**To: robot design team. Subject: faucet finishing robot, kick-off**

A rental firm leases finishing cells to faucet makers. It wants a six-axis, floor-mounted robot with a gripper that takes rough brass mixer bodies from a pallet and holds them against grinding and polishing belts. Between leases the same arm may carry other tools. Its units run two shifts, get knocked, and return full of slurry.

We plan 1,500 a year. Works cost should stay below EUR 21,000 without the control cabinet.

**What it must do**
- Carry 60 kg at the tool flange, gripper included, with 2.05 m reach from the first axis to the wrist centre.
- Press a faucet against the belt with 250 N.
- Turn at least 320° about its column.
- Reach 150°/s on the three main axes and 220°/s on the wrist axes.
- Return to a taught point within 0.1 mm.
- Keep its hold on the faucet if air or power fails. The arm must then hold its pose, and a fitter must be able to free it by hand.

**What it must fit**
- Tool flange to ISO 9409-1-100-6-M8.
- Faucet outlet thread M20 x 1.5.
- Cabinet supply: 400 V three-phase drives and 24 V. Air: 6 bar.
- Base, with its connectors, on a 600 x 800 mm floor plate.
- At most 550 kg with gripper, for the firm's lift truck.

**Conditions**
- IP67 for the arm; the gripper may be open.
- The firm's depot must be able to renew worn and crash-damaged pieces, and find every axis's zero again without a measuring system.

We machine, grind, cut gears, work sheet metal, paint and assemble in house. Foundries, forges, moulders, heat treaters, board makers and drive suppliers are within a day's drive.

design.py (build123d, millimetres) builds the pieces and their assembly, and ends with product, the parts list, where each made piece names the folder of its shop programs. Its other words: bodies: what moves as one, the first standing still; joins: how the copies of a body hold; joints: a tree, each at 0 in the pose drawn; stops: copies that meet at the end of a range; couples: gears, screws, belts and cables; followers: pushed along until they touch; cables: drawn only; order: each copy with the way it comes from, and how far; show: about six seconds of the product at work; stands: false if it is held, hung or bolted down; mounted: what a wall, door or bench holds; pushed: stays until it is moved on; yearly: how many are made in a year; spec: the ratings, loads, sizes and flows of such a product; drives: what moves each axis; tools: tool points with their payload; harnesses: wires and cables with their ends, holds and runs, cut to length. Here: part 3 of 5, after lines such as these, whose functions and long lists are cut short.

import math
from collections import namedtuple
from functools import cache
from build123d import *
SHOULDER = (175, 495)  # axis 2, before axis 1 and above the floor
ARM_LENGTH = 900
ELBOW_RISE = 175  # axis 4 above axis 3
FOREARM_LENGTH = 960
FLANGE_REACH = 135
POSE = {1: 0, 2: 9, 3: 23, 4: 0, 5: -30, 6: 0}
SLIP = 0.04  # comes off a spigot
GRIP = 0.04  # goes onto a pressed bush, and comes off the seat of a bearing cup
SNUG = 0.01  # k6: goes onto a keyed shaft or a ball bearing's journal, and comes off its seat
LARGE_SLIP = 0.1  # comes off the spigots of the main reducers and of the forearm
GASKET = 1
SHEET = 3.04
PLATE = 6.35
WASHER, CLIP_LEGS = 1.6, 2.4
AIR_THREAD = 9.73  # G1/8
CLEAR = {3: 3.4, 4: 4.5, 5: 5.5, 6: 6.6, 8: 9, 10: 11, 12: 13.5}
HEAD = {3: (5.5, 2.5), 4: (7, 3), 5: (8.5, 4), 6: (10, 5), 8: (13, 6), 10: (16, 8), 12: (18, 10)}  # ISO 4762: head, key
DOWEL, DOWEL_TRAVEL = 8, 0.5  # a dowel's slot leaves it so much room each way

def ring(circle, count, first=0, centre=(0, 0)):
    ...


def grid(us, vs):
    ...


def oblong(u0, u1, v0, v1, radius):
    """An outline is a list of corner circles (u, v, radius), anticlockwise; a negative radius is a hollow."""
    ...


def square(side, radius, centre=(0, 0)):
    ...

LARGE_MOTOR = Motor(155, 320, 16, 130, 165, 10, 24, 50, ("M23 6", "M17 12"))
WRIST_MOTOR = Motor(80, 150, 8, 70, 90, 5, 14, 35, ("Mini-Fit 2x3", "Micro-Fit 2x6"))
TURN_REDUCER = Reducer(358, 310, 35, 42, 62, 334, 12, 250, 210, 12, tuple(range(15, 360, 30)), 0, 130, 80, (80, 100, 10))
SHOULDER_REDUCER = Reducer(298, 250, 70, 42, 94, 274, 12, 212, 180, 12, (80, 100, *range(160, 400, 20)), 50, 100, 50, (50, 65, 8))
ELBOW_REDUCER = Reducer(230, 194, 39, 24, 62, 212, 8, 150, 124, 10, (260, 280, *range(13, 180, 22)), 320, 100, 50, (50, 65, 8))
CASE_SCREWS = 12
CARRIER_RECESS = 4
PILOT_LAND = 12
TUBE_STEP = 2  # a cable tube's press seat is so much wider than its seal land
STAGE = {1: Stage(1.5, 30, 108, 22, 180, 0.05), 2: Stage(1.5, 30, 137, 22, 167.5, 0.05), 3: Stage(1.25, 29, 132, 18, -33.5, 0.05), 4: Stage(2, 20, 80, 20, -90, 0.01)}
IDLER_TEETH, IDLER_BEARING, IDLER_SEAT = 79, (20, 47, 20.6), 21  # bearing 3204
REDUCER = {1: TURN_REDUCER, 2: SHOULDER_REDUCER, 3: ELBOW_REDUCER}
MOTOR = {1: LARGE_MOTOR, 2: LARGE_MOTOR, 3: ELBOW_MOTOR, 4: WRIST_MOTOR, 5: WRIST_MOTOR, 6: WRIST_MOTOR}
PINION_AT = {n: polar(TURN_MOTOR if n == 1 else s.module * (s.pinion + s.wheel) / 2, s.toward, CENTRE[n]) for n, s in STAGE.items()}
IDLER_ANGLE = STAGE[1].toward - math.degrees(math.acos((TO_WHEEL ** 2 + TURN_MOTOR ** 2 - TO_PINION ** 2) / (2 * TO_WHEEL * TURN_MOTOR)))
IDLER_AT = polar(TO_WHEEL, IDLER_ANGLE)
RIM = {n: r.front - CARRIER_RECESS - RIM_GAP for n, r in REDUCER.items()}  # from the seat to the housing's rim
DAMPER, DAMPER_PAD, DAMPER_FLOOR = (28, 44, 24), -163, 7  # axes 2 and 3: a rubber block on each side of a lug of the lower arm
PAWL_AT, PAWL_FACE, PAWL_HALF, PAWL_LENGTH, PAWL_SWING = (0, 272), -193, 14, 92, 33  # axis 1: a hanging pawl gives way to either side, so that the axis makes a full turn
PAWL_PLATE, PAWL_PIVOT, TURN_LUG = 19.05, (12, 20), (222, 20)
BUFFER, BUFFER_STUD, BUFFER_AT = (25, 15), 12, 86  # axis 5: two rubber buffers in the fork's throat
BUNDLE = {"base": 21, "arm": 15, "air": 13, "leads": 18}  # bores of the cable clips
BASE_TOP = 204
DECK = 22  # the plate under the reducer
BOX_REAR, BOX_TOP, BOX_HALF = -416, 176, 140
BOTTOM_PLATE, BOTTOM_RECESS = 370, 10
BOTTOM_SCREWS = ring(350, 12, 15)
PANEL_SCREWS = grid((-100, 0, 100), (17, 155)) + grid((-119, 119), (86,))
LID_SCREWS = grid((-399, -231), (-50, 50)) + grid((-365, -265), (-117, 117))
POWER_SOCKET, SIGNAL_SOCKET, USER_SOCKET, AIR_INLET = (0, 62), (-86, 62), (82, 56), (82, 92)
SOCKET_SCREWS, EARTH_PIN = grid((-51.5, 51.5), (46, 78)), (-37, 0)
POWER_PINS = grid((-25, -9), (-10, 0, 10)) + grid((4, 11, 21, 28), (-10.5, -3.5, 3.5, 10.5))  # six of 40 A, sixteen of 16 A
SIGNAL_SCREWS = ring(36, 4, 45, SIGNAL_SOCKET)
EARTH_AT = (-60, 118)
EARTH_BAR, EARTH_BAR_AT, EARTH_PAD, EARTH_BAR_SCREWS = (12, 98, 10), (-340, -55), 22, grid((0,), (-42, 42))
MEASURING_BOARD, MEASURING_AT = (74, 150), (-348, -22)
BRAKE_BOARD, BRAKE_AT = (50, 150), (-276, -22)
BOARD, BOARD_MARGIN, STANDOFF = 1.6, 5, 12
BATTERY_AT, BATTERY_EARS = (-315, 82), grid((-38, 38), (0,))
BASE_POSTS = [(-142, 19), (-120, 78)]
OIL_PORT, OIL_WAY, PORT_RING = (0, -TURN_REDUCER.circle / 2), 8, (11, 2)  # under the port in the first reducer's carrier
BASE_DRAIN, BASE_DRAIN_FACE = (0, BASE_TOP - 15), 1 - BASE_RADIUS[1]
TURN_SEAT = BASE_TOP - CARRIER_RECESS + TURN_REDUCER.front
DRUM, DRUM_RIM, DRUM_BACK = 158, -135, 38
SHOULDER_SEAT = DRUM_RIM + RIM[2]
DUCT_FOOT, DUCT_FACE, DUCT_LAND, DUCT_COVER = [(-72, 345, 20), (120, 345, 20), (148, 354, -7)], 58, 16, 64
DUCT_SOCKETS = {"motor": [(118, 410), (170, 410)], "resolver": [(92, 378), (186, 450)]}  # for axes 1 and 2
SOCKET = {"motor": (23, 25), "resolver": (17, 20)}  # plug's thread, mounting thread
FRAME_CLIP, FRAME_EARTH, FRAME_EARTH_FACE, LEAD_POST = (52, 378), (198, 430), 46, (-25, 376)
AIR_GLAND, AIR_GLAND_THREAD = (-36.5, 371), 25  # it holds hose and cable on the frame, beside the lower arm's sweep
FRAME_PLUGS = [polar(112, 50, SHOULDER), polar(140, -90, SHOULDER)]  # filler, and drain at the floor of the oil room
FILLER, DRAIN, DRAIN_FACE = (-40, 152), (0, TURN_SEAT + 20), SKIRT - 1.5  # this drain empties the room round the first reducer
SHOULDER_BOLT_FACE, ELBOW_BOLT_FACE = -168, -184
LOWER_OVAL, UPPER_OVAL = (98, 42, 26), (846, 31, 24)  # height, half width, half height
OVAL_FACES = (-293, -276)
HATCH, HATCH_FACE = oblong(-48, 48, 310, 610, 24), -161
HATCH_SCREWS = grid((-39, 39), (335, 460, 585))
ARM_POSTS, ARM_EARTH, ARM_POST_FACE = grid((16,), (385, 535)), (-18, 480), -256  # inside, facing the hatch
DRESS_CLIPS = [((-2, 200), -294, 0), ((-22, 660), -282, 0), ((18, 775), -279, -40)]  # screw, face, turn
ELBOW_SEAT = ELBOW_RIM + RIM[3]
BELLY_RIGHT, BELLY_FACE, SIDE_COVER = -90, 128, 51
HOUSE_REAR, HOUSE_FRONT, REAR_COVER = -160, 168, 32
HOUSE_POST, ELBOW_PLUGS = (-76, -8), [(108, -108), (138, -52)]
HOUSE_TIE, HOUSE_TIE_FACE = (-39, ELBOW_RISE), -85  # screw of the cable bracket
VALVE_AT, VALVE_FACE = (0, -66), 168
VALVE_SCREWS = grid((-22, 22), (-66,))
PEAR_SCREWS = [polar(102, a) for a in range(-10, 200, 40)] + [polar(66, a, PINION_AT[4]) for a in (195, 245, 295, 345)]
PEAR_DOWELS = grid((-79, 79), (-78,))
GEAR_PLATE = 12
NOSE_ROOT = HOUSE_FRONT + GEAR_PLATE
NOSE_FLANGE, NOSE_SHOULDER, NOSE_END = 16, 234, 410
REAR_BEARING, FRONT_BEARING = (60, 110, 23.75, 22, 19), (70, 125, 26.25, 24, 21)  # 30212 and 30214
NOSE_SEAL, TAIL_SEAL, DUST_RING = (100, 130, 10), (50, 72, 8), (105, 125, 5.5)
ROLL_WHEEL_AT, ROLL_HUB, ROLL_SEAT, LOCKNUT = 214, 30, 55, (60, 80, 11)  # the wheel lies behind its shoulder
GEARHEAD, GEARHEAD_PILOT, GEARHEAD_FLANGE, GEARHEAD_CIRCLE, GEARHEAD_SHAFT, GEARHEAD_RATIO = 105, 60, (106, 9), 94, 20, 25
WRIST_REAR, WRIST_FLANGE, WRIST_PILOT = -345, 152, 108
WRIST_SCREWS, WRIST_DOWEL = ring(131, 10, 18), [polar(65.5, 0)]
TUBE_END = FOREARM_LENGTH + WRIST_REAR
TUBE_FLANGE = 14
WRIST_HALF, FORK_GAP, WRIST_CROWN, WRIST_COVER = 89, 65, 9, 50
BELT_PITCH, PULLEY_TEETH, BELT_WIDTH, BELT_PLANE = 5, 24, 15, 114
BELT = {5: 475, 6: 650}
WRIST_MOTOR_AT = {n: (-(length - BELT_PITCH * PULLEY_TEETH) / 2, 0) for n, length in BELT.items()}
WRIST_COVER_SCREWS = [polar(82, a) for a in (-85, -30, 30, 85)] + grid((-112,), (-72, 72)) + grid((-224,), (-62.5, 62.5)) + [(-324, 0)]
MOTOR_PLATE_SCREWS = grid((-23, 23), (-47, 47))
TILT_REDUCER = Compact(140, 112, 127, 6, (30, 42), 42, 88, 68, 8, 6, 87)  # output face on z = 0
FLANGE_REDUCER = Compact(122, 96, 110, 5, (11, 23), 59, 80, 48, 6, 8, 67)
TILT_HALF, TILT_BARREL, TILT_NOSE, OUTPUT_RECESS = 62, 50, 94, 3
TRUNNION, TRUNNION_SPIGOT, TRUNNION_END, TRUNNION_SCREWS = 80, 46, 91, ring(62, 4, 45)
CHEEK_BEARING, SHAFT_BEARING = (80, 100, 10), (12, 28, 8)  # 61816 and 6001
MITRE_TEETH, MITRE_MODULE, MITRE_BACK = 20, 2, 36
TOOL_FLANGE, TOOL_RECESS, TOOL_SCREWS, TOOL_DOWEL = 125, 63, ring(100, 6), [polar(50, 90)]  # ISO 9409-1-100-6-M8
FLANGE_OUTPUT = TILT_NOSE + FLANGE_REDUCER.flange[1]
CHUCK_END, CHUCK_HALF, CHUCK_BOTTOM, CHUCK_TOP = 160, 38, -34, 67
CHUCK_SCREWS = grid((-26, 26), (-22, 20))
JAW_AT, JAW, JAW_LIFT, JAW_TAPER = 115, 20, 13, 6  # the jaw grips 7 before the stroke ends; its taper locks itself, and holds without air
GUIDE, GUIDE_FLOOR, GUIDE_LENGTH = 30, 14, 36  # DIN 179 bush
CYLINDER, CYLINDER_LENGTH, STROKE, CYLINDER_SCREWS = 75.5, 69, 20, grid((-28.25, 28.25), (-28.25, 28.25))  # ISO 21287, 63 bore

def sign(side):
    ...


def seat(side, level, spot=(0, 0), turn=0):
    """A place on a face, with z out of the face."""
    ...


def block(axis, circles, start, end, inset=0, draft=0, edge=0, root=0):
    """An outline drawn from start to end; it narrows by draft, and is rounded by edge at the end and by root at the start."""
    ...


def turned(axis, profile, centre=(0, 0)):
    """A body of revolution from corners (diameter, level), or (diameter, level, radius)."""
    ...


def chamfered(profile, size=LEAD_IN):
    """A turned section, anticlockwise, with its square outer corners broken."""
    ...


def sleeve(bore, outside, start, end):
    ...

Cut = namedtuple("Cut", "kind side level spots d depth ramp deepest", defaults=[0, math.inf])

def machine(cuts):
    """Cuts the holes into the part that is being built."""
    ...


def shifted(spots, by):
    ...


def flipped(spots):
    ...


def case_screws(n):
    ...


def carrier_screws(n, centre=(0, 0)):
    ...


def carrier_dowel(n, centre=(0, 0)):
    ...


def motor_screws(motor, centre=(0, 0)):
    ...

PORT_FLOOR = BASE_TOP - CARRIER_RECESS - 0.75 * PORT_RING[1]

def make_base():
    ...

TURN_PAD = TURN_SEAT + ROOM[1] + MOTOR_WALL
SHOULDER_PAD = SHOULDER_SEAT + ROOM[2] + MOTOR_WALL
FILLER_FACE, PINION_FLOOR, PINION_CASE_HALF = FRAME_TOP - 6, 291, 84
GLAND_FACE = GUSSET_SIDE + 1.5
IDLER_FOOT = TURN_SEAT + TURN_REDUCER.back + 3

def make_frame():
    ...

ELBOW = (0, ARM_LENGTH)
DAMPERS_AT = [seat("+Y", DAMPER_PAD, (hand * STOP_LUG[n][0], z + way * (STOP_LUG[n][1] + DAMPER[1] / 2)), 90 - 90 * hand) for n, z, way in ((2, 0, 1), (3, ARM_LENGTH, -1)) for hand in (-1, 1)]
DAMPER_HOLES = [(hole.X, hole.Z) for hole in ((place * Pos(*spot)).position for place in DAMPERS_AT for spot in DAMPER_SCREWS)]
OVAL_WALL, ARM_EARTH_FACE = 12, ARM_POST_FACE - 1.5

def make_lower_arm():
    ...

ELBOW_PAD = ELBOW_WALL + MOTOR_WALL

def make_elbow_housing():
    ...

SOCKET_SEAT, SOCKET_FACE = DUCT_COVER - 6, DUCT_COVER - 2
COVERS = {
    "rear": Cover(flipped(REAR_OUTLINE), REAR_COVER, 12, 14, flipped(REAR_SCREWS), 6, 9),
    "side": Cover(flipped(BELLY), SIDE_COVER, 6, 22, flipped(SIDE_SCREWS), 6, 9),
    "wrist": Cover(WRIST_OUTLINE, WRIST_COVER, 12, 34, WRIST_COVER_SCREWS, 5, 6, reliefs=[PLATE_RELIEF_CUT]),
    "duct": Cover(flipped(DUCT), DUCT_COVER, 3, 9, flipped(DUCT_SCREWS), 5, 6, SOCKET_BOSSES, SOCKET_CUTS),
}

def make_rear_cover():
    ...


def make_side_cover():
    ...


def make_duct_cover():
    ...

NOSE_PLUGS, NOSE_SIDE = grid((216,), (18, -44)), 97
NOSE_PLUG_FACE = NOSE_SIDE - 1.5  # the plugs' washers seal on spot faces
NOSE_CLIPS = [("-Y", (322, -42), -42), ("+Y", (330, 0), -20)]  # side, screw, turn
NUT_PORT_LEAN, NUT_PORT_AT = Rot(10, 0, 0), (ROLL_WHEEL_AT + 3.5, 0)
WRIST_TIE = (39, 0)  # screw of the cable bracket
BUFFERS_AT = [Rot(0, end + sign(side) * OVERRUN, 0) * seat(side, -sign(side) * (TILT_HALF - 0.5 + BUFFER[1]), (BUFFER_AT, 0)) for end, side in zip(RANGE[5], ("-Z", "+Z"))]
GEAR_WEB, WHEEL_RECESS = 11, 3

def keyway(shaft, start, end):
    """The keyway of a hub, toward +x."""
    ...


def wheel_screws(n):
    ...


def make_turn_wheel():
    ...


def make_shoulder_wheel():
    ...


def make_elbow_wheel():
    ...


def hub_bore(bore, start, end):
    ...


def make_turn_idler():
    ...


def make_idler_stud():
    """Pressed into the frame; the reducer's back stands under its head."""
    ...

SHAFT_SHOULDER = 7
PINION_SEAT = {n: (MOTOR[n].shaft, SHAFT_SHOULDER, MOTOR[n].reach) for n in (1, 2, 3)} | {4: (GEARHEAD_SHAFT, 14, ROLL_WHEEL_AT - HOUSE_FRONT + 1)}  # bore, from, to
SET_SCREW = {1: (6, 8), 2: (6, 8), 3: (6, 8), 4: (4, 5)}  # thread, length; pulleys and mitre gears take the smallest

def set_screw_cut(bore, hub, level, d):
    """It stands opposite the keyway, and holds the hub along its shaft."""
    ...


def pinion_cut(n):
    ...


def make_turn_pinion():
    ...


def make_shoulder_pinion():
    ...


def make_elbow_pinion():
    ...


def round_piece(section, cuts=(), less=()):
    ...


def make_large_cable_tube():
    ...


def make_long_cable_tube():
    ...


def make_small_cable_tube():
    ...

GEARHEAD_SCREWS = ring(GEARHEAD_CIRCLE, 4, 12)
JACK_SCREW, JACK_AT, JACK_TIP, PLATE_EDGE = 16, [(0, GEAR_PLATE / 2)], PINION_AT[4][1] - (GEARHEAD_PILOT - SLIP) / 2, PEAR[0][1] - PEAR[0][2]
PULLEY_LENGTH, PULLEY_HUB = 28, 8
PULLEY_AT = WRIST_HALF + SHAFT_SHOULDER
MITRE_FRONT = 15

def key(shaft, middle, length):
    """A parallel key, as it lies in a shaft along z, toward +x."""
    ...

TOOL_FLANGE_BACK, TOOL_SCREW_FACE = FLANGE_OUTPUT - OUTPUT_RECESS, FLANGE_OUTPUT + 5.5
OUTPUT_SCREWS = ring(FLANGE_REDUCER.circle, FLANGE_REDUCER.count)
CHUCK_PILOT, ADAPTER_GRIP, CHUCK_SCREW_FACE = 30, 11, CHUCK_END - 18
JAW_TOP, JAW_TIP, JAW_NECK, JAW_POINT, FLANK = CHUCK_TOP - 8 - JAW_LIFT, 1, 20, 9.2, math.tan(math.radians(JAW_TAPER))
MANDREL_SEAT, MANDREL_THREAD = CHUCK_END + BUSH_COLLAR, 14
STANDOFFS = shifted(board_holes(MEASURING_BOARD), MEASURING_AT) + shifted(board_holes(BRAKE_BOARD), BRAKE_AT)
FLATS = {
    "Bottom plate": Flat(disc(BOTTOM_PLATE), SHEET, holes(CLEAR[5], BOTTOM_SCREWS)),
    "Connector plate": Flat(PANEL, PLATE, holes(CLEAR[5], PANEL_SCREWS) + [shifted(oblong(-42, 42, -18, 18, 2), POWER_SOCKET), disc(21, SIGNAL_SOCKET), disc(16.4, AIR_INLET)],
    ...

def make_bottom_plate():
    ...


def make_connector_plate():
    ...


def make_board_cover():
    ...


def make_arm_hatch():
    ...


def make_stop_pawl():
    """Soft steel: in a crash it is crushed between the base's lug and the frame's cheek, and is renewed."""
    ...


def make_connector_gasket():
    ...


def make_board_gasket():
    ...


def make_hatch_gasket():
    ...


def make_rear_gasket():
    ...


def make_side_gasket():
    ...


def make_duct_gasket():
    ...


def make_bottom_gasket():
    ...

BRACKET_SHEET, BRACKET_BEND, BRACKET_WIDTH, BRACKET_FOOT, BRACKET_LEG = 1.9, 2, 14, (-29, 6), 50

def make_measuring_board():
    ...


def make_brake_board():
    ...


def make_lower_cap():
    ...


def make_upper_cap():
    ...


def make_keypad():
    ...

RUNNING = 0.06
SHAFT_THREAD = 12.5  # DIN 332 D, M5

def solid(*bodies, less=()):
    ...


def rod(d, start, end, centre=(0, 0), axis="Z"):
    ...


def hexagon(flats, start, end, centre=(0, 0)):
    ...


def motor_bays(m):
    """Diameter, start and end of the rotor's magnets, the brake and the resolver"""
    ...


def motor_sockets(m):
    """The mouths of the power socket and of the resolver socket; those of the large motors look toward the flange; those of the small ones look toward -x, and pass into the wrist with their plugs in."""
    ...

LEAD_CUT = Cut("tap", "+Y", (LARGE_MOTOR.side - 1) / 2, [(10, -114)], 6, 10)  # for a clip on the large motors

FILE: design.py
@cache
def make_motor_stator(m):
    half, cap, screws = m.side / 2, -round(0.7 * m.length), motor_screws(m)
    power, signal = motor_sockets(m)
    with BuildPart() as stator:
        add(block("Z", square(m.side, m.side / 8), 0, -m.flange))
        with BuildSketch(Plane.XY.offset(-m.flange)):
            RectangleRounded(m.side - 1, m.side - 1, m.side / 8)
            with Locations(*[(1.2 * u, 1.2 * v) for u, v in screws]):
                RectangleRounded(0.4 * screws[0][0] + 2.2 * m.screw, 0.4 * screws[0][0] + 2.2 * m.screw, m.screw, mode=Mode.SUBTRACT)
        extrude(amount=m.flange - m.length)
        chamfer(stator.faces().sort_by(Axis.Z)[0].edges(), m.side / 50)
        add(block("Z", square(m.side + 2, 2), cap, cap + 1.5).cut(block("Z", square(m.side - 3, 2), cap, cap + 1.5)), mode=Mode.SUBTRACT)  # seam of the brake housing
        add(rod(m.pilot - SLIP, 0, 6))
        if m is LARGE_MOTOR:
            add(block("Y", oblong(-34, 34, 8 - m.length, power.Z - 20, 6), half - 4, power.Y + 18, edge=4))
            add([rod(d, at.Z - 24, at.Z, (at.X, at.Y)) for at, d in ((power, 26), (signal, 20))])
            machine([LEAD_CUT])
            add([rod(10, -m.length - 5, -m.length, spot) for spot in ring(m.side - 24, 4, 22) + ring(m.side - 24, 4, -22)])  # screws of the end cap
        else:
            add(block("Y", oblong(power.X, power.X + 10, signal.Z - 12, power.Z + 10, 1), half - 3, power.Y + 6))
        if m is not WRIST_MOTOR:
            add(turned("Z", sleeve(m.pilot - 3.2, m.pilot + 1, 1.6, 4.4)), mode=Mode.SUBTRACT)  # O-ring groove
        add([rod(d + 1, a - 1, b + 1) for d, a, b in motor_bays(m)[:1]] + [rod(*bay) for bay in motor_bays(m)[1:]], mode=Mode.SUBTRACT)
        add([rod(m.shaft + 6 + RUNNING, motor_bays(m)[2][1], 7)] + [rod(CLEAR[m.screw], -m.flange, 0, spot) for spot in screws], mode=Mode.SUBTRACT)
    return stator.part


@cache
def make_motor_rotor(m):
    magnets, brake, resolver = motor_bays(m)
    collars = rod(m.shaft + 12, magnets[1] - 0.95, magnets[2] + 0.95)
    return solid(rod(m.shaft + 6, resolver[1] + 1, SHAFT_SHOULDER), rod(*magnets), collars, rod(m.shaft + SNUG, 0, m.reach), key(m.shaft, (SHAFT_SHOULDER + m.reach) / 2, m.reach - 15),
                 less=[rod(5, m.reach - SHAFT_THREAD, m.reach)] * (m is WRIST_MOTOR))


@cache
def make_motor_brake(m):
    return round_piece(sleeve(m.shaft + 7, *motor_bays(m)[1]))


@cache
def make_motor_resolver(m):
    return round_piece(sleeve(m.shaft + 7, *motor_bays(m)[2]))


def raceway(d, start, end, play=0):
    """A running face with the collar by which its bearings hold it."""
    a, b = start + (end - start) / 3 - play, end - (end - start) / 3 + play
    return [(d + play, start), (d + play, a), (d + 6 + play, a), (d + 6 + play, b), (d + play, b), (d + play, end)]


def carrier_cuts(n):
    r = REDUCER[n]
    return [Cut("tap", "+Z", r.front, carrier_screws(n), r.screw, 22), Cut("ream", "+Z", r.front, carrier_dowel(n), DOWEL, 10)]


def input_cuts(n):
    return [Cut("tap", "-Z", -REDUCER[n].back - 6, wheel_screws(n), 6, 14)]


def make_reducer_case(n):
    r = REDUCER[n]
    pilot, groove = r.pilot - LARGE_SLIP, r.pilot - 4.8
    outside = [(pilot - 8, -r.back), (pilot - 8, -PILOT_LAND - 2), (pilot, -PILOT_LAND), (pilot, -8), (groove, -8), (groove, -4), (pilot, -4), (pilot, 0),
               (r.outside, 0), (r.outside, r.flange), (r.pilot - 4, r.flange), (r.pilot - 4, RIM[n] - 1)]
    return round_piece(outside + raceway(r.carrier - LARGE_SLIP, -r.back, RIM[n] - 1, RUNNING)[::-1], less=[rod(CLEAR[r.case_screw], 0, r.flange, spot) for spot in ring(r.case_circle, CASE_SCREWS, 15)])


def make_reducer_carrier(n):
    r = REDUCER[n]
    face = [(r.carrier - LARGE_SLIP, r.front), (r.tube + 7, r.front), (r.tube + 7, r.front - 4), (r.tube + TUBE_STEP, r.front - 4), (r.tube + TUBE_STEP, r.front - 18), (r.shaft - SLIP + RUNNING, r.front - 18)]
    port = [rod(OIL_WAY, -r.back, r.front, *flipped([OIL_PORT]))] * (r is TURN_REDUCER)
    return round_piece(raceway(r.carrier - LARGE_SLIP, -r.back, RIM[n] - 1) + face + raceway(r.shaft - SLIP, -r.back, r.front - 20, RUNNING)[::-1], carrier_cuts(n), port)


def make_reducer_input(n):
    r = REDUCER[n]
    return round_piece([(r.tube + 4, -r.back - 6), (r.shaft - SLIP, -r.back - 6), *raceway(r.shaft - SLIP, -r.back, r.front - 20), (r.tube + 4, r.front - 20)], input_cuts(n))


TILT_SCREW_FACE = 9 - TILT_REDUCER.length
OUTPUT_CUTS = {
    TILT_REDUCER: [Cut("spot", "-Z", TILT_SCREW_FACE, ring(TILT_REDUCER.circle, TILT_REDUCER.count, 30), 14, 9), Cut("drill", "+Z", 0, ring(TILT_REDUCER.circle, TILT_REDUCER.count, 30), CLEAR[8], 36)],
    FLANGE_REDUCER: [Cut("tap", "+Z", 0, OUTPUT_SCREWS, 6, 13)],
}
INPUT_SHAFT = {TILT_REDUCER: (WRIST_MOTOR.shaft, -73, -45), FLANGE_REDUCER: (SHAFT_BEARING[0], MITRE_FRONT - FLANGE_OUTPUT, MITRE_BACK - FLANGE_OUTPUT)}


def make_compact_case(c):
    body, (front, back) = c.body - SLIP, c.flange
    rear = [(body, -c.length), (body, -back)] if c.length > back else []
    section = [*rear, (c.outside, -back), (c.outside, -front), (body, -front), (body, -5), *raceway(c.carrier - SLIP, -c.length, -5, RUNNING)[::-1]]
    return round_piece(section, less=[rod(CLEAR[c.case_screw], -back, -front, spot) for spot in ring(c.case_circle, 8)])


def make_compact_carrier(c):
    return round_piece([*raceway(c.carrier - SLIP, -c.length, -5), (c.carrier - SLIP, 0), (0, 0), (0, -7), (26 + RUNNING, -7), *raceway(26, -c.length, -8, RUNNING)[::-1]], OUTPUT_CUTS[c])


def make_compact_input(c):
    d, end, shoulder = INPUT_SHAFT[c]
    section = [(0, end), (d + SNUG, end), (d + SNUG, shoulder), (d + 5, shoulder), (d + 5, -c.length), *raceway(26, -c.length, -8), (0, -8)]
    return solid(turned("Z", section), key(d, (end + shoulder) / 2, shoulder - end - 7))


GEARHEAD_LAND = GEAR_PLATE - 2
GEARHEAD_CUTS = [Cut("tap", "-Z", -GEARHEAD, motor_screws(WRIST_MOTOR), 5, 11)]
COUPLING = (SHAFT_SHOULDER - GEARHEAD, WRIST_MOTOR.reach - GEARHEAD + 15)


def make_gearhead_case():
    inside = [(0, -GEARHEAD), (WRIST_MOTOR.pilot, -GEARHEAD), (WRIST_MOTOR.pilot, COUPLING[0]), *raceway(30, *COUPLING, RUNNING), *raceway(44, COUPLING[1], GEARHEAD_LAND, RUNNING), (0, GEARHEAD_LAND)]
    with BuildPart() as case:
        add([rod(82, -GEARHEAD, 0), rod(GEARHEAD_FLANGE[0], -GEARHEAD_FLANGE[1], 0), rod(GEARHEAD_PILOT - SLIP, 0, GEARHEAD_LAND), block("Z", square(83, 12), -GEARHEAD, 20 - GEARHEAD)])
        add([turned("Z", inside), *[rod(7, -GEARHEAD_FLANGE[1], 0, spot) for spot in GEARHEAD_SCREWS]], mode=Mode.SUBTRACT)
        machine(GEARHEAD_CUTS)
    return case.part


def make_gearhead_input():
    start, end = COUPLING
    return round_piece([(WRIST_MOTOR.shaft, start), *raceway(30, *COUPLING), (WRIST_MOTOR.shaft, end)], less=[keyway(WRIST_MOTOR.shaft, start, end)])


def make_gearhead_output():
    d, start, end = PINION_SEAT[4]
    back, pilot, tight = COUPLING[1] + 0.1, WRIST_MOTOR.shaft - RUNNING, d + 3 * SNUG
    section = [(0, back - 8), (pilot, back - 8), (pilot, back), (44, back), *raceway(44, COUPLING[1], GEARHEAD_LAND)[1:], (25, GEARHEAD_LAND), (25, start), (tight, start), (tight, end), (0, end)]
    return solid(turned("Z", section), key(d, (start + end) / 2, end - start - 7))


ROLLERS = {REAR_BEARING: (19, 13.13, 1.8, -170.2, 187.2), FRONT_BEARING: (20, 14.14, 1.85, -179.9, 199.5)}  # count, lean, own taper, apex, apex to their middle


def taper(size, level, side=0):
    """The diameter of the rollers' pitch cone, or of the outer (1) or inner (-1) raceway."""
    count, lean, half, apex, middle = ROLLERS[size]
    return 2 * (level - apex) * math.tan(math.radians(lean + side * half))


def make_bearing_cup(size):
    bore, outside, width, cone, cup = size
    return round_piece([(outside, 0, 1.5), (outside, cup), *[(taper(size, z, 1) + RUNNING, z) for z in (cup, 0)]])


def make_bearing_cone(size):
    (bore, outside, width, cone, cup), (count, lean, half, apex, middle) = size, ROLLERS[size]
    low, high, slope = width - 0.87 * cone, width - 0.19 * cone, 2 * math.tan(math.radians(half))
    narrow, wide = (taper(size, z, -1) + 0.1 for z in (low, high))
    roller = turned("Z", [(share * slope * s, s) for share, s in zip((0, 1, 1, 0), (middle + k * 0.335 * cone for k in (-1, -1, 1, 1)))])
    with BuildPart() as part:
        add(turned("Z", [(bore, width - cone), (narrow + 3, width - cone), (narrow + 3, low), (narrow, low), (wide, high), (wide + 8.5, high), (wide + 8.5, width), (bore, width, 2)]))
        add(turned("Z", [(taper(size, z) + more, z) for z, more in ((low - 1.5, 2), (low - 1.5, 5), (high - 1, 5), (high - 1, 2))]))  # cage
        with PolarLocations(0, count):
            add(roller.moved(Pos(0, 0, apex) * Rot(0, lean, 0)))
    return part.part


@cache
def make_outer_ring(size):
    bore, outside, width = size
    return round_piece([(outside - 1, 0), (outside, 0.5), (outside, width - 0.5), (outside - 1, width), *raceway((bore + outside) / 2 - 2.5, 0, width, RUNNING)[::-1]])


@cache
def make_inner_ring(size):
    bore, outside, width = size
    return round_piece([*raceway((bore + outside) / 2 - 2.5, 0, width), *hub_bore(bore, 0, width)])


@cache
def make_shaft_seal(size):
    """Its air side, with the dust lip, lies on z = 0."""
    d, outside, width = size
    return round_piece([(d, 0), (outside, 0), (outside, width), (outside - 4, width), (outside - 4, 2), (d + 6, 2), (d + 5, width - 1), (d, width - 1), (d, width - 3), (d + 2, 1.5), (d, 0.5)])


def make_dust_ring():
    """It turns with the forearm and flings grit off; its lip runs on the nose seal's steel case."""
    d, outside, width = DUST_RING
    return round_piece([(d, 0), (outside, 0), (outside, 4), (outside - 1.5, 4), (outside - 1.5, 1), (d + 9, 1), (d + 9, 2.5), (outside - 4, width), (outside - 6, width), (d + 7, 4), (d, 4)])


@cache
def make_o_ring(bore, cord):
    return solid(Solid.make_torus((bore + cord) / 2, cord / 2))


def make_locknut():
    d, outside, width = LOCKNUT
    slots = [Solid.make_box(6, 7, width, Plane((outside / 2 - 3, -3.5, -width))).moved(Rot(0, 0, 90 * k)) for k in range(4)]
    return round_piece([(d, -width), (outside, -width), (outside, -2), (outside - 8, 0), (d, 0)], less=slots)


def make_key(shaft, middle, length):
    return solid(key(shaft, middle, length))


PULLEY = BELT_PITCH * PULLEY_TEETH / math.pi - 1.14
PULLEY_CUT, MITRE_CUT = set_screw_cut(WRIST_MOTOR.shaft, 28, PULLEY_HUB / 2, 4), set_screw_cut(SHAFT_BEARING[0], 30, MITRE_BACK - 6, 4)


@cache
def make_pulley(flanged):
    """Open at its end, so that the belt slides on."""
    a = PULLEY_HUB + 1.5 * flanged
    flange = [(43, PULLEY_HUB), (43, a)] * flanged
    section = [(WRIST_MOTOR.shaft, 0), (28, 0), (28, PULLEY_HUB), *flange, (PULLEY, a), (PULLEY, PULLEY_LENGTH), (WRIST_MOTOR.shaft, PULLEY_LENGTH)]
    return round_piece(section, [PULLEY_CUT], [keyway(WRIST_MOTOR.shaft, 0, PULLEY_LENGTH)] + [rod(3.2, a, PULLEY_LENGTH, spot) for spot in ring(PULLEY - 1.1, PULLEY_TEETH)])


def make_belt(n):
    """HTD 5M; its teeth are left off"""
    loop = [(*WRIST_MOTOR_AT[n], PULLEY / 2), (0, 0, PULLEY / 2)]
    return solid(block("Z", loop, -BELT_WIDTH / 2, BELT_WIDTH / 2, inset=-1.75), less=block("Z", loop, -BELT_WIDTH, BELT_WIDTH))

@cache
def make_mitre_gear():
    """Its cones meet at the origin."""
    pitch, inner, lean = MITRE_MODULE * MITRE_TEETH / 2, 0.7, math.sqrt(0.5)
    flank = [(-3, 1.95), (-1, 1.72), (0, 1.45), (1, 1.08), (2, 0.6)]  # height over the pitch cone, half thickness
    corners = [Vector(pitch + h * lean, hand * w, pitch - h * lean) for hand, rows in ((-1, flank), (1, flank[::-1])) for h, w in rows]
    tooth = Solid.make_loft([Wire.make_polygon([p * share for p in corners]) for share in (inner + 0.01, 0.99)], ruled=True)
    root, heel = 2 * (pitch - 2.5 * lean), pitch + 2.5 * lean
    with BuildPart() as mitre:
        add(turned("Z", [(SHAFT_BEARING[0], inner * heel), (inner * root, inner * heel), (root, heel), (30, heel + 3), (30, MITRE_BACK - 1), (17, MITRE_BACK - 1), (17, MITRE_BACK), (SHAFT_BEARING[0], MITRE_BACK)]))
        with PolarLocations(0, MITRE_TEETH):
            add(tooth)
        add(keyway(SHAFT_BEARING[0], 0, MITRE_BACK), mode=Mode.SUBTRACT)
        machine([MITRE_CUT])
    return mitre.part


@cache
def make_screw(d, length):
    head, flats = HEAD[d]
    return round_piece([(0, -length), (d - 1.2, -length), (d, 0.6 - length), (d, 0), (head, 0), (head, 0.9 * d), (head - 0.2 * d, d), (0, d)], less=[hexagon(flats, 0.45 * d, d)])


@cache
def make_set_screw(d, length):
    return round_piece([(0, -length), (0.76 * d, -length), (d, 0.12 * d - length), (d, 0), (0, 0)], less=[hexagon(d / 2, -d / 2, 0)])


@cache
def make_dowel(length, d=DOWEL):
    return round_piece(chamfered(sleeve(0, d, 0, length), 0.8))


@cache
def make_washer():
    return round_piece(sleeve(6.4, 12, 0, WASHER))


@cache
def make_standoff():
    return round_piece(sleeve(3, 4.2, 0, STANDOFF))


@cache
def make_oil_plug(d, length):
    return round_piece([(0, -length), (d, -length), (d, 0), (round(d + 4.5), 0), (round(d + 4.5), 3), (0, 3)], less=[hexagon(round(d / 2), -3, 3)])


POST_STUD = {20: 6, 70: 10}


@cache
def make_post(length):
    return solid(hexagon(10, 0, length), rod(6, -POST_STUD[length], 0), less=rod(6, length - 9, length))


def clip_centre(d):
    return Vector(-d / 2 - 9, 0, d / 2 + 2.5)


@cache
def make_clip(d):
    """A loop clip: its screw at the origin, the bundle along y."""
    c = clip_centre(d)
    legs = block("Z", oblong(c.X, 7.5, -7, 7, 3), 0, CLIP_LEGS)
    return solid(legs, rod(d + 4.6, -7.5, 7.5, (c.X, c.Z), "Y"), less=[rod(d, -8, 8, (c.X, c.Z), "Y"), rod(6.4, 0, 3)])


def make_power_socket():
    """Heavy-duty bulkhead housing of size 16 B with four modules; the earth contact of their frame makes first and breaks last."""
    hood = block("Z", oblong(-46, 46, -20, 20, 4), 0, 29).cut(block("Z", oblong(-43, 43, -17, 17, 2), 12, 29))
    pins = [rod(4 if k < 6 else 2.5, 12, 24, spot) for k, spot in enumerate(POWER_PINS)] + [rod(4, 12, 28, EARTH_PIN)]
    screws = [rod(CLEAR[4], 0, 5, (u - POWER_SOCKET[0], v - POWER_SOCKET[1])) for u, v in SOCKET_SCREWS]
    return solid(block("Z", oblong(-57, 57, -21.5, 21.5, 4), 0, 5), hood, block("Z", oblong(-40, 40, -17, 17, 2), -12, 0), *pins, less=screws)


def make_signal_socket():
    return solid(block("Z", square(34, 4), 0, 3), rod(23, 0, 22), rod(20, -12, 0), less=[rod(18, 8, 22), *[rod(CLEAR[3], 0, 3, spot) for spot in ring(36, 4, 45)]])


def make_user_socket():
    return solid(hexagon(19, 0, 4), rod(12, 0, 16), rod(16, -10, 0), less=rod(9, 7, 16))


INLET_LENGTH = 24


def make_air_inlet():
    """A collet for the hose on each side of the plate."""
    return solid(hexagon(19, 0, 5), rod(15, 0, 14), rod(16, -INLET_LENGTH, 0), less=[rod(8, -3, 14), rod(6, -7, -3), rod(8, -INLET_LENGTH, -7)])


def make_inlet_nut():
    return solid(hexagon(19, 0, 4), less=rod(16, 0, 4))


SOCKET_ENDS, GLAND_LENGTH = (-8, 26), 24


@cache
def make_duct_socket(kind):
    """It is set in from inside, so that it stays on the harness; its flange, with an O-ring, ends at z = 0."""
    plug, d = SOCKET[kind]
    return solid(rod(plug, *SOCKET_ENDS), rod(d + 6, -3, 0), rod(d, 0, 12))


@cache
def make_socket_nut(kind):
    d = SOCKET[kind][1]
    return solid(hexagon(1.2 * d, 0, 4), less=rod(d, 0, 4))


def make_air_gland():
    """Its seal has one hole for the hose and one for the cable; they are drawn as one bore"""
    body = [rod(AIR_GLAND_THREAD, -7, GLAND_LENGTH), hexagon(27, 0, 5), hexagon(27, 9, GLAND_LENGTH - 3)]
    return solid(*body, less=[rod(18, -7, 10), rod(BUNDLE["air"], 10, GLAND_LENGTH)])


EARTH_WAYS = [7 * k - 31.5 for k in range(10)]


def make_earth_bar():
    wide, long, high = EARTH_BAR
    ways = [rod(4, -wide / 2, wide / 2, (y, high / 2), "X") for y in EARTH_WAYS]
    return solid(block("Z", oblong(-wide / 2, wide / 2, -long / 2, long / 2, 1), 0, high), *[rod(5.5, high, high + 3, (0, y)) for y in EARTH_WAYS], less=ways + [rod(CLEAR[5], 0, high, spot) for spot in EARTH_BAR_SCREWS])


def make_pawl_screw():
    d, length = PAWL_PIVOT
    return round_piece([(0, -16), (8.5, -16), (10, -15), (10, 0), (d - SLIP, 0), (d - SLIP, length), (18, length), (18, length + 9), (0, length + 9)], less=[hexagon(6, length + 4, length + 9)])


@cache
def make_buffer():
    d, high = BUFFER
    return round_piece([(0, -BUFFER_STUD), (6, -BUFFER_STUD), (6, 0), (d, 0), (d, high, 2), (0, high)])


def make_guide_bush():
    return round_piece(chamfered(sleeve(JAW, GUIDE + GRIP, 0, GUIDE_LENGTH)))


ELBOW_MOUTH = Vector(23.5, 0, 15)


@cache
def make_air_elbow():
    body = [hexagon(13, 0, 5), rod(AIR_THREAD, -6, 0), rod(12, 0, ELBOW_MOUTH.Z), rod(15, -7.5, ELBOW_MOUTH.X, (0, ELBOW_MOUTH.Z), "X")]
    return solid(*body, less=[rod(5.6, -6, ELBOW_MOUTH.Z), rod(8, -4, ELBOW_MOUTH.X, (0, ELBOW_MOUTH.Z), "X")])


def make_battery():
    return solid(block("Z", oblong(-30, 30, -18, 18, 3), 0, 20, edge=2), block("Z", oblong(-44, 44, -7, 7, 3), 0, 3), less=[rod(CLEAR[3], 0, 3, spot) for spot in BATTERY_EARS])


VALVE_BODY, VALVE_MOUTH, VALVE_PORTS = 18, 36, {"open": (-9, 0), "shut": (9, 0), "supply": (36, 0), "coil": (60, 0), "sensor": (77, 0)}


def make_valve():
    fittings = [rod(13, 10, VALVE_MOUTH, spot) for spot in VALVE_PORTS.values()]
    silencers = [rod(11, -30, -10, (u, 9), "Y") for u in (-12, 12)]
    bores = [rod(CLEAR[4], 0, VALVE_BODY, (u, 0)) for u, v in VALVE_SCREWS] + [rod(8, 6, VALVE_MOUTH, spot) for spot in VALVE_PORTS.values()]
    return solid(block("Z", oblong(-34, 50, -13.5, 13.5, 1), 0, VALVE_BODY), block("Z", oblong(48, 86, -14.5, 14.5, 3), 0, 22), *fittings, *silencers, less=bores)


CYLINDER_PORTS, PISTON = grid((0,), (8.2, CYLINDER_LENGTH - 8.2)), (24, 39)
SENSOR_GROOVE, SENSOR_ENDS = [(2 - CYLINDER / 2, 0, 3), (-CYLINDER / 2, 0, 3)], (17, 52)


def make_jaw_sensor():
    """It measures where the piston stands, from the top: under 1 is open, 11 to 17 gripped, over 19 shut on nothing. Any other place is a fault."""
    return solid(block("Z", SENSOR_GROOVE, *SENSOR_ENDS))


def make_cylinder_body():
    """Its front face lies on z = 0, and its ports look toward +y."""
    with BuildPart() as body:
        for start, end, side in ((0, 16, CYLINDER), (16, CYLINDER_LENGTH - 16, CYLINDER - 0.6), (CYLINDER_LENGTH - 16, CYLINDER_LENGTH, CYLINDER)):
            add(block("Z", square(side, 7.5), start, end))
        add([block("Z", SENSOR_GROOVE, 16, CYLINDER_LENGTH - 16).moved(Rot(0, 0, a)) for a in (0, 90, 180)], mode=Mode.SUBTRACT)  # sensor grooves
        add([rod(6.8, 0, CYLINDER_LENGTH, spot) for spot in CYLINDER_SCREWS] + [rod(16.1, 0, 20), rod(63, PISTON[0] + JAW_LIFT - STROKE, PISTON[1] + JAW_LIFT)], mode=Mode.SUBTRACT)
        add([rod(AIR_THREAD, CYLINDER / 2 - 7.5, CYLINDER / 2, spot, "Y") for spot in CYLINDER_PORTS], mode=Mode.SUBTRACT)
    return body.part


def make_cylinder_rod():
    end = JAW_TOP - CHUCK_TOP
    return round_piece([(0, end + 16), (10, end + 16), (10, end), (16, end), (16, PISTON[0]), (62.9, PISTON[0]), (62.9, PISTON[1]), (0, PISTON[1])])


def make_faucet():
    """The cast body of a shower mixer, screwed on by its outlet."""
    body = turned("Y", [(0, -45), (36, -45), (36, -75), (52, -75, 3), (52, -48, 6), (38, -30, 20), (38, 30, 20), (46, 50, 10), (46, 85, 12), (0, 85)], (0, 38))
    inlets = [rod(26, 0, 40, (y, 38), "X") for y in (-15, 62)]
    return solid(body, rod(30, 0, 38), *inlets, less=[rod(20, 0, MANDREL_THREAD + 3)] + [rod(18, 26, 40, (y, 38), "X") for y in (-15, 62)])


# Places

BASE = Location()
FRAME = Rot(0, 0, POSE[1])
ARM = FRAME * Pos(SHOULDER[0], 0, SHOULDER[1]) * Rot(0, POSE[2], 0)
HOUSE = ARM * Pos(0, 0, ARM_LENGTH) * Rot(0, POSE[3], 0)
NOSE = HOUSE * Pos(0, 0, ELBOW_RISE)
TUBE = NOSE * Rot(POSE[4], 0, 0)
WRIST = TUBE * Pos(FOREARM_LENGTH, 0, 0)
TILT = WRIST * Rot(0, POSE[5], 0)
FLANGE = TILT * Rot(POSE[6], 0, 0)
TOOL = FLANGE * Pos(FLANGE_REACH, 0, 0)
FLIP = Rot(180, 0, 0)


def up(z):
    return Pos(0, 0, z)


def at(place, *xyz):
    return (place * Pos(*xyz)).position


def toward(place, *xyz):
    return at(place, *(xyz or (0, 0, 1))) - place.position


def seats(place, side, level, spots):
    return [place * seat(side, level, spot) for spot in spots]


CASE_AT = {1: FRAME * seat("-Z", TURN_SEAT), 2: FRAME * seat("-Y", SHOULDER_SEAT, SHOULDER), 3: HOUSE * seat("-Y", ELBOW_SEAT)}
CARRIER_AT = {1: BASE * seat("-Z", TURN_SEAT), 2: ARM * seat("-Y", SHOULDER_SEAT), 3: ARM * seat("-Y", ELBOW_SEAT, ELBOW)}
INPUT_AT = {n: place * Rot(0, 0, -IDLER_ANGLE if n == 1 else STAGE[n].toward) for n, place in CASE_AT.items()}
WHEEL_AT = {n: place * up(-REDUCER[n].back - 6 + WHEEL_RECESS) * FLIP for n, place in INPUT_AT.items()} | {4: TUBE * seat("-X", ROLL_WHEEL_AT, turn=-90)}
IDLER = FRAME * seat("+Z", IDLER_FOOT, IDLER_AT, IDLER_ANGLE)
PAWL = FRAME * seat("-X", PAWL_FACE, PAWL_AT, 180)
PLATE_AT = NOSE * seat("+X", HOUSE_FRONT)
GEARHEAD_AT = NOSE * seat("+X", HOUSE_FRONT, PINION_AT[4])
STATOR_AT = {
    1: FRAME * seat("-Z", TURN_PAD, PINION_AT[1], -90), 2: FRAME * seat("-Y", SHOULDER_PAD, PINION_AT[2], -90), 3: HOUSE * seat("-Y", ELBOW_PAD, PINION_AT[3]),
    4: GEARHEAD_AT * up(-GEARHEAD) * Rot(0, 0, -90), 5: WRIST * seat("-Y", -WRIST_HALF, WRIST_MOTOR_AT[5]), 6: WRIST * seat("+Y", WRIST_HALF, WRIST_MOTOR_AT[6]),
}
IDLER_LINE = math.degrees(math.atan2(PINION_AT[1][1] - IDLER_AT[1], PINION_AT[1][0] - IDLER_AT[0]))
IN_MESH = {1: (IDLER_ANGLE + 180 - IDLER_LINE) * IDLER_TEETH / STAGE[1].pinion - IDLER_LINE, **{n: STAGE[n].toward + 180 / STAGE[n].pinion for n in (2, 3)}}
ROTOR_AT = STATOR_AT | {n: STATOR_AT[n] * Rot(0, 0, turn + (180 if n == 3 else 270)) for n, turn in IN_MESH.items()}
OUTPUT_AT = GEARHEAD_AT * Rot(0, 0, 180 / STAGE[4].pinion)
TILT_SEAT, FLANGE_SEAT = seat("+Y", OUTPUT_RECESS - TILT_HALF), seat("+X", FLANGE_OUTPUT)
CROSS_AT = TILT * seat("+Y", 0)
MITRE_TURN = Rot(0, 0, 180 / MITRE_TEETH)
PULLEYS_AT = {f"rotor {n}": ROTOR_AT[n] * up(SHAFT_SHOULDER) for n in BELT} | {"input 5": WRIST * TILT_SEAT * up(INPUT_SHAFT[TILT_REDUCER][1]), "cross shaft": CROSS_AT * up(PULLEY_AT)}
MITRES_AT = {"cross shaft": CROSS_AT, "input 6": TILT * seat("+X", 0) * MITRE_TURN}
CYLINDER_AT = TOOL * seat("+Z", CHUCK_TOP, (JAW_AT, 0))
ELBOWS_AT = [CYLINDER_AT * seat("+Y", CYLINDER / 2, spot, turn) for spot, turn in zip(CYLINDER_PORTS, (90, -90))]
VALVE = HOUSE * seat("+X", VALVE_FACE, VALVE_AT)
PANEL_FACE, LID_FACE = BOX_REAR - GASKET - PLATE, BOX_TOP + GASKET + SHEET
BOARD_TOP = LID_FACE - STANDOFF
GLAND_AT, DUCT_AT = FRAME * seat("-Y", GLAND_FACE, AIR_GLAND), FRAME * seat("+Y", DUCT_FACE + GASKET)
SOCKETS_AT = {kind: seats(DUCT_AT, "+Z", SOCKET_SEAT, flipped(spots)[::-1]) for kind, spots in DUCT_SOCKETS.items()}
EARTHS_AT = {"frame": FRAME * seat("+Y", FRAME_EARTH_FACE, FRAME_EARTH, 150), "arm": ARM * seat("+Y", ARM_EARTH_FACE, ARM_EARTH, 90)}  # the wire leaves along x
REAR_AT, SIDE_AT = HOUSE * seat("-X", HOUSE_REAR), HOUSE * seat("+Y", BELLY_FACE)
WRIST_COVERS_AT = [WRIST * seat(side, sign(side) * WRIST_HALF) for side in ("-Y", "+Y")]
BRACKETS_AT = {"forearm": WRIST * seat("-X", WRIST_REAR + 5, WRIST_TIE), "house": HOUSE * seat("-X", HOUSE_TIE_FACE, HOUSE_TIE, 180)}
BAR = BASE * seat("+Z", EARTH_PAD, EARTH_BAR_AT)

# Cable clips: body, foot, length of the post under it, bore
CLIPS = {
    "base": ("base", BASE * seat("-Z", BASE_TOP - DECK + 2, BASE_POSTS[0], -90), 70, BUNDLE["base"]),
    "frame": ("frame", FRAME * seat("+Y", DUCT_FACE, FRAME_CLIP, 90), 0, BUNDLE["base"]),
    "cover lead": ("frame", DUCT_AT * seat("+Z", SOCKET_FACE, *flipped([LEAD_POST]), 90), 20, BUNDLE["leads"]),
    "motor lead": ("frame", STATOR_AT[1] * seat(LEAD_CUT.side, LEAD_CUT.level, *LEAD_CUT.spots), 0, BUNDLE["leads"]),
    **{f"arm {name}": ("arm", ARM * seat("+Y", ARM_POST_FACE, spot), 20, BUNDLE["arm"]) for name, spot in zip(("low", "high"), ARM_POSTS)},
    "house": ("house", HOUSE * seat("+Y", ELBOW_PAD, HOUSE_POST, 110), 70, BUNDLE["arm"]),
    "air base": ("base", BASE * seat("-Z", BASE_TOP - DECK + 2, BASE_POSTS[1], -90), 70, BUNDLE["air"]),
    **{f"air arm {k + 1}": ("arm", ARM * seat("-Y", face, spot, 180 + turn), 0, BUNDLE["air"]) for k, (spot, face, turn) in enumerate(DRESS_CLIPS)},
    **{f"air nose {k + 1}": ("house", NOSE * seat(side, sign(side) * NOSE_SIDE, spot, turn), 0, BUNDLE["air"]) for k, (side, spot, turn) in enumerate(NOSE_CLIPS)},
}


def screws(body, d, length, places):
    return f"Screw M{d}x{length}", body, places


def set_screw(body, hub, shaft, cut, size=SET_SCREW[4]):
    return "Set screw M{}x{}".format(*size), body, seats(hub, "-X", -shaft / 2 - size[1], cut.spots)


# Small parts, by what they do: piece, body, places
FITTINGS = {
    "turn case": screws("frame", 12, 55, seats(FRAME, "-Z", TURN_SEAT - TURN_REDUCER.flange, case_screws(1))),
    "shoulder case": screws("frame", 12, 90, seats(FRAME, "-Y", SHOULDER_SEAT - SHOULDER_REDUCER.flange, case_screws(2))),
    "elbow case": screws("house", 8, 55, seats(HOUSE, "-Y", ELBOW_SEAT - ELBOW_REDUCER.flange, case_screws(3))),
    "turn carrier": screws("base", 12, 35, seats(BASE, "-Z", BASE_TOP - DECK + 2, carrier_screws(1))),
    "shoulder carrier": screws("arm", 12, 45, seats(ARM, "-Y", SHOULDER_BOLT_FACE, carrier_screws(2))),
    "elbow carrier": screws("arm", 10, 35, seats(ARM, "-Y", ELBOW_BOLT_FACE, carrier_screws(3, ELBOW))),
    **{f"wheel {n}": screws(f"input {n}", 6, 20, seats(WHEEL_AT[n], "+Z", GEAR_WEB, wheel_screws(n))) for n in REDUCER},
    **{f"motor {n}": screws(body, MOTOR[n].screw, length, seats(STATOR_AT[n], "-Z", -MOTOR[n].flange, motor_screws(MOTOR[n])))
       for n, body, length in ((1, "frame", 30), (2, "frame", 30), (3, "house", 25), (4, "house", 16), (5, "forearm", 14), (6, "forearm", 14))},
    "gearhead": screws("house", 6, 20, seats(GEARHEAD_AT, "-Z", -GEARHEAD_FLANGE[1], GEARHEAD_SCREWS)),
    "jack": (f"Set screw M6x{JACK_SCREW}", "house", seats(PLATE_AT, "-Y", JACK_TIP - JACK_SCREW, JACK_AT)),
    "nose": screws("house", 8, 45, seats(NOSE, "+X", NOSE_ROOT + NOSE_FLANGE, PEAR_SCREWS)),
    "wrist": screws("forearm", 8, 30, seats(TUBE, "-X", TUBE_END - TUBE_FLANGE, WRIST_SCREWS)),
    **{f"motor plate {n}": screws("forearm", 5, 16, seats(STATOR_AT[n], "+Z", PLATE, MOTOR_PLATE_SCREWS)) for n in BELT},
    "tilt case": screws("forearm", 6, 25, seats(WRIST * TILT_SEAT, "-Z", -TILT_REDUCER.length, ring(TILT_REDUCER.case_circle, 8))),
    "tilt carrier": screws("tilt", 8, 45, seats(TILT * TILT_SEAT, "-Z", TILT_SCREW_FACE, OUTPUT_CUTS[TILT_REDUCER][0].spots)),
    "trunnion": screws("tilt", 5, 40, seats(CROSS_AT, "+Z", TRUNNION_END, TRUNNION_SCREWS)),
    "flange case": screws("tilt", 5, 20, seats(TILT * FLANGE_SEAT, "+Z", -FLANGE_REDUCER.flange[0], ring(FLANGE_REDUCER.case_circle, 8))),
    "tool flange": screws("flange", 6, 16, seats(FLANGE, "+X", TOOL_SCREW_FACE, OUTPUT_SCREWS)),
    "adapter": screws("flange", 8, 25, seats(TOOL, "+X", ADAPTER_GRIP, TOOL_SCREWS)),
    "gripper": screws("flange", 8, 120, seats(TOOL, "+X", CHUCK_SCREW_FACE, CHUCK_SCREWS)),
    "cylinder": screws("flange", 6, 90, seats(CYLINDER_AT, "+Z", CYLINDER_LENGTH, CYLINDER_SCREWS)),
    **{f"{name} washers": ("Washer", "house", seats(place, "+Z", GASKET + COVERS[name].grip, COVERS[name].screws)) for name, place in (("rear", REAR_AT), ("side", SIDE_AT))},
    **{f"{name} cover": screws("house", 6, 25, seats(place, "+Z", GASKET + COVERS[name].grip + WASHER, COVERS[name].screws)) for name, place in (("rear", REAR_AT), ("side", SIDE_AT))},
    **{f"wrist cover {k + 1}": screws("forearm", 5, 16, seats(place, "+Z", COVERS["wrist"].grip, WRIST_COVER_SCREWS)) for k, place in enumerate(WRIST_COVERS_AT)},
    **{f"pinion {n}": set_screw(f"rotor {n}", ROTOR_AT[n], MOTOR[n].shaft, pinion_cut(n), SET_SCREW[n]) for n in REDUCER},
    "pinion 4": set_screw("input 4", OUTPUT_AT, GEARHEAD_SHAFT, pinion_cut(4)),
    **{f"pulley {k}": set_screw(*hub, WRIST_MOTOR.shaft, PULLEY_CUT) for k, hub in enumerate(PULLEYS_AT.items(), 1)},
    **{f"mitre {k}": set_screw(*hub, SHAFT_BEARING[0], MITRE_CUT) for k, hub in enumerate(MITRES_AT.items(), 1)},
    "bottom plate": screws("base", 5, 12, seats(BASE, "-Z", BOTTOM_RECESS - GASKET - SHEET, BOTTOM_SCREWS)),
    "connector plate": screws("base", 5, 16, seats(BASE, "-X", PANEL_FACE, PANEL_SCREWS)),
    "board cover": screws("base", 5, 12, seats(BASE, "+Z", LID_FACE, LID_SCREWS)),
    "hatch": screws("arm", 5, 16, seats(ARM, "+Y", HATCH_FACE + GASKET + PLATE, HATCH_SCREWS)),
    **{f"{body} bracket": screws(body, 5, 10, [place * up(BRACKET_SHEET)]) for body, place in BRACKETS_AT.items()},
    **{f"pulley flange {n}": screws(f"rotor {n}", 5, 12, [ROTOR_AT[n] * up(WRIST_MOTOR.reach + FLATS["Pulley flange"].thickness)]) for n in BELT},
    "earth bar": screws("base", 5, 20, seats(BAR, "+Z", EARTH_BAR[2], EARTH_BAR_SCREWS)),
    "earth": screws("base", 5, 6, seats(BASE, "+X", PANEL_FACE + PLATE, [EARTH_AT])),
    **{f"{body} earth": screws(body, 5, 10, [place]) for body, place in EARTHS_AT.items()},
    "duct cover": screws("frame", 5, 16, seats(DUCT_AT, "+Z", COVERS["duct"].grip, COVERS["duct"].screws)),
    **{f"{kind} sockets": (f"{kind.capitalize()} socket", "frame", places) for kind, places in SOCKETS_AT.items()},
    **{f"{kind} nuts": (f"{kind.capitalize()} socket nut", "frame", [place * up(SOCKET_FACE - SOCKET_SEAT) for place in places]) for kind, places in SOCKETS_AT.items()},
    "power socket": screws("base", 4, 10, seats(BASE, "-X", PANEL_FACE - 5, SOCKET_SCREWS)),
    "signal socket": screws("base", 3, 8, seats(BASE, "-X", PANEL_FACE - 3, SIGNAL_SCREWS)),
    "boards": screws("base", 3, 6, seats(BASE, "-Z", BOARD_TOP - BOARD, STANDOFFS)),
    "battery": screws("base", 3, 6, seats(BASE, "-Z", LID_FACE - SHEET - 3, shifted(BATTERY_EARS, BATTERY_AT))),
    "valve": screws("house", 4, 25, seats(HOUSE, "+X", VALVE_FACE + VALVE_BODY, VALVE_SCREWS)),
    "standoffs": ("Standoff", "base", seats(BASE, "-Z", LID_FACE, STANDOFFS)),
    **{f"carrier dowel {n}": ("Dowel", body, seats(CARRIER_AT[n], "+Z", REDUCER[n].front - 10, carrier_dowel(n))) for n, body in ((1, "base"), (2, "arm"), (3, "arm"))},
    "nose dowels": ("Long dowel", "house", seats(NOSE, "-X", NOSE_ROOT + 11, PEAR_DOWELS)),
    "wrist dowel": ("Dowel", "forearm", seats(WRIST, "-X", WRIST_REAR + 10, WRIST_DOWEL)),
    "tool dowel": ("Dowel", "flange", seats(TOOL, "+X", -10, TOOL_DOWEL)),
    "dampers": ("Damper", "arm", [ARM * place for place in DAMPERS_AT]),
    "damper washers": ("Washer", "arm", seats(ARM, "+Y", DAMPER_PAD + DAMPER_FLOOR, DAMPER_HOLES)),
    "damper screws": screws("arm", 6, 16, seats(ARM, "+Y", DAMPER_PAD + DAMPER_FLOOR + WASHER, DAMPER_HOLES)),
    **{f"buffer {k}": ("Buffer", "forearm", [WRIST * place]) for k, place in enumerate(BUFFERS_AT, 1)},
    "filler": ("Large oil plug", "frame", seats(FRAME, "+Z", FILLER_FACE, [FILLER])),
    "drain": ("Large oil plug", "frame", seats(FRAME, "+Y", DRAIN_FACE, [DRAIN])),
    "shoulder plugs": ("Large oil plug", "frame", seats(FRAME, "+Y", DRUM_BACK - 1.5, FRAME_PLUGS)),
    "elbow plugs": ("Small oil plug", "house", seats(HOUSE, "-Y", BELLY_RIGHT + 1.5, ELBOW_PLUGS)),
    "nose plugs": ("Small oil plug", "house", seats(NOSE, "-Y", -NOSE_PLUG_FACE, NOSE_PLUGS)),
    "nut port": ("Large oil plug", "house", seats(NOSE * NUT_PORT_LEAN, "+Y", NOSE_PLUG_FACE, [NUT_PORT_AT])),
    "base drain": ("Small oil plug", "base", seats(BASE, "-Y", BASE_DRAIN_FACE, [BASE_DRAIN])),
    **{f"{name} post": (f"Post {post}", body, [foot]) for name, (body, foot, post, d) in CLIPS.items() if post},
    **{f"{name} clip": (f"Clip {d}", body, [foot * up(post)]) for name, (body, foot, post, d) in CLIPS.items()},
    **{f"{name} clip screw": screws(body, 6, 10, [foot * up(post + CLIP_LEGS)]) for name, (body, foot, post, d) in CLIPS.items()},
}
PLACES, COPIES = {}, {}
for job, (piece, body, places) in FITTINGS.items():
    COPIES[job] = [f"{piece}-{len(PLACES.setdefault(piece, [])) + k + 1}" for k in range(len(places))]
    PLACES[piece] += places


def fitted(piece, shape):
    return [place * shape for place in PLACES[piece]]


def all_screws(d, length):
    return fitted(f"Screw M{d}x{length}", make_screw(d, length))


def o_ring_bore(seat_diameter, cord):
    return round(seat_diameter - 1.6 * cord, 1)


if __name__ == "__main__":
    assembly = Compound(children=[
        BASE * make_base(),  # Base-1
        up(BOTTOM_RECESS - GASKET - SHEET) * make_bottom_plate(),  # Bottom plate-1
        up(BOTTOM_RECESS - GASKET) * make_bottom_gasket(),  # Bottom gasket-1
        seat("+Z", (PORT_FLOOR + BASE_TOP - CARRIER_RECESS) / 2, OIL_PORT) * make_o_ring(*PORT_RING),  # Port O-ring-1
        seat("+X", BOX_REAR - GASKET) * make_connector_gasket(),  # Connector gasket-1
        seat("+X", PANEL_FACE) * make_connector_plate(),  # Connector plate-1
        seat("-X", PANEL_FACE, POWER_SOCKET) * make_power_socket(),  # Power socket-1
        seat("-X", PANEL_FACE, SIGNAL_SOCKET) * make_signal_socket(),  # Signal socket-1
        seat("-X", PANEL_FACE, USER_SOCKET) * make_user_socket(),  # User socket-1
        seat("-X", PANEL_FACE, AIR_INLET) * make_air_inlet(),  # Air inlet-1
        seat("+X", PANEL_FACE + PLATE, AIR_INLET) * make_inlet_nut(),  # Inlet nut-1
        BAR * make_earth_bar(),  # Earth bar-1
        up(BOX_TOP) * make_board_gasket(),  # Board gasket-1
        up(BOX_TOP + GASKET) * make_board_cover(),  # Board cover-1
        seat("+Z", BOX_TOP + GASKET, BRAKE_AT) * make_keypad(),  # Keypad-1
        seat("-Z", BOARD_TOP, MEASURING_AT) * make_measuring_board(),  # Measuring board-1
        seat("+Z", BOARD_TOP - BOARD, BRAKE_AT) * make_brake_board(),  # Brake board-1
        seat("-Z", BOX_TOP + GASKET, BATTERY_AT) * make_battery(),  # Battery-1
        FRAME * make_frame(),  # Frame-1
        DUCT_AT * up(-GASKET) * make_duct_gasket(),  # Duct gasket-1
        DUCT_AT * make_duct_cover(),  # Duct cover-1
        GLAND_AT * make_air_gland(),  # Air gland-1
        PAWL * up((PAWL_PIVOT[1] - PAWL_PLATE) / 2) * make_stop_pawl(),  # Stop pawl-1
        PAWL * make_pawl_screw(),  # Pawl screw-1

        ARM * make_lower_arm(),  # Lower arm-1
        ARM * seat("-Y", OVAL_FACES[0], (0, LOWER_OVAL[0])) * make_lower_cap(),  # Lower cap-1
        ARM * seat("-Y", OVAL_FACES[1], (0, UPPER_OVAL[0])) * make_upper_cap(),  # Upper cap-1
        ARM * seat("-Y", HATCH_FACE + GASKET) * make_hatch_gasket(),  # Hatch gasket-1
        ARM * seat("-Y", HATCH_FACE + GASKET + PLATE) * make_arm_hatch(),  # Arm hatch-1
        HOUSE * make_elbow_housing(),  # Elbow housing-1
        REAR_AT * make_rear_gasket(),  # Rear gasket-1
        REAR_AT * up(GASKET) * make_rear_cover(),  # Rear cover-1
        SIDE_AT * make_side_gasket(),  # Side gasket-1
        SIDE_AT * up(GASKET) * make_side_cover(),  # Side cover-1
        CASE_AT[1] * make_reducer_case(1),  # Turn reducer case-1
        CARRIER_AT[1] * make_reducer_carrier(1),  # Turn reducer carrier-1
        INPUT_AT[1] * make_reducer_input(1),  # Turn reducer input-1
        CASE_AT[1] * up(-6) * make_o_ring(o_ring_bore(REDUCER[1].pilot, 3), 3),  # Turn O-ring-1
        WHEEL_AT[1] * make_turn_wheel(),  # Turn wheel-1
        IDLER * make_turn_idler(),  # Turn idler-1
        IDLER * make_outer_ring(IDLER_BEARING),  # Idler bearing outer-1
        IDLER * make_inner_ring(IDLER_BEARING),  # Idler bearing inner-1
        IDLER * make_idler_stud(),  # Idler stud-1
        ROTOR_AT[1] * make_turn_pinion(),  # Turn pinion-1
        CASE_AT[2] * make_reducer_case(2),  # Shoulder reducer case-1
        CARRIER_AT[2] * make_reducer_carrier(2),  # Shoulder reducer carrier-1
        INPUT_AT[2] * make_reducer_input(2),  # Shoulder reducer input-1
        CASE_AT[2] * up(-6) * make_o_ring(o_ring_bore(REDUCER[2].pilot, 3), 3),  # Shoulder O-ring-1
        WHEEL_AT[2] * make_shoulder_wheel(),  # Shoulder wheel-1
        ROTOR_AT[2] * make_shoulder_pinion(),  # Shoulder pinion-1
        CASE_AT[3] * make_reducer_case(3),  # Elbow reducer case-1
        CARRIER_AT[3] * make_reducer_carrier(3),  # Elbow reducer carrier-1
        INPUT_AT[3] * make_reducer_input(3),  # Elbow reducer input-1
        CASE_AT[3] * up(-6) * make_o_ring(o_ring_bore(REDUCER[3].pilot, 3), 3),  # Elbow O-ring-1
        WHEEL_AT[3] * make_elbow_wheel(),  # Elbow wheel-1
        ROTOR_AT[3] * make_elbow_pinion(),  # Elbow pinion-1
        CARRIER_AT[1] * up(REDUCER[1].front) * make_large_cable_tube(),  # Large cable tube-1
        CARRIER_AT[2] * up(REDUCER[2].front) * make_long_cable_tube(),  # Long cable tube-1
        CARRIER_AT[3] * up(REDUCER[3].front) * make_small_cable_tube(),  # Small cable tube-1
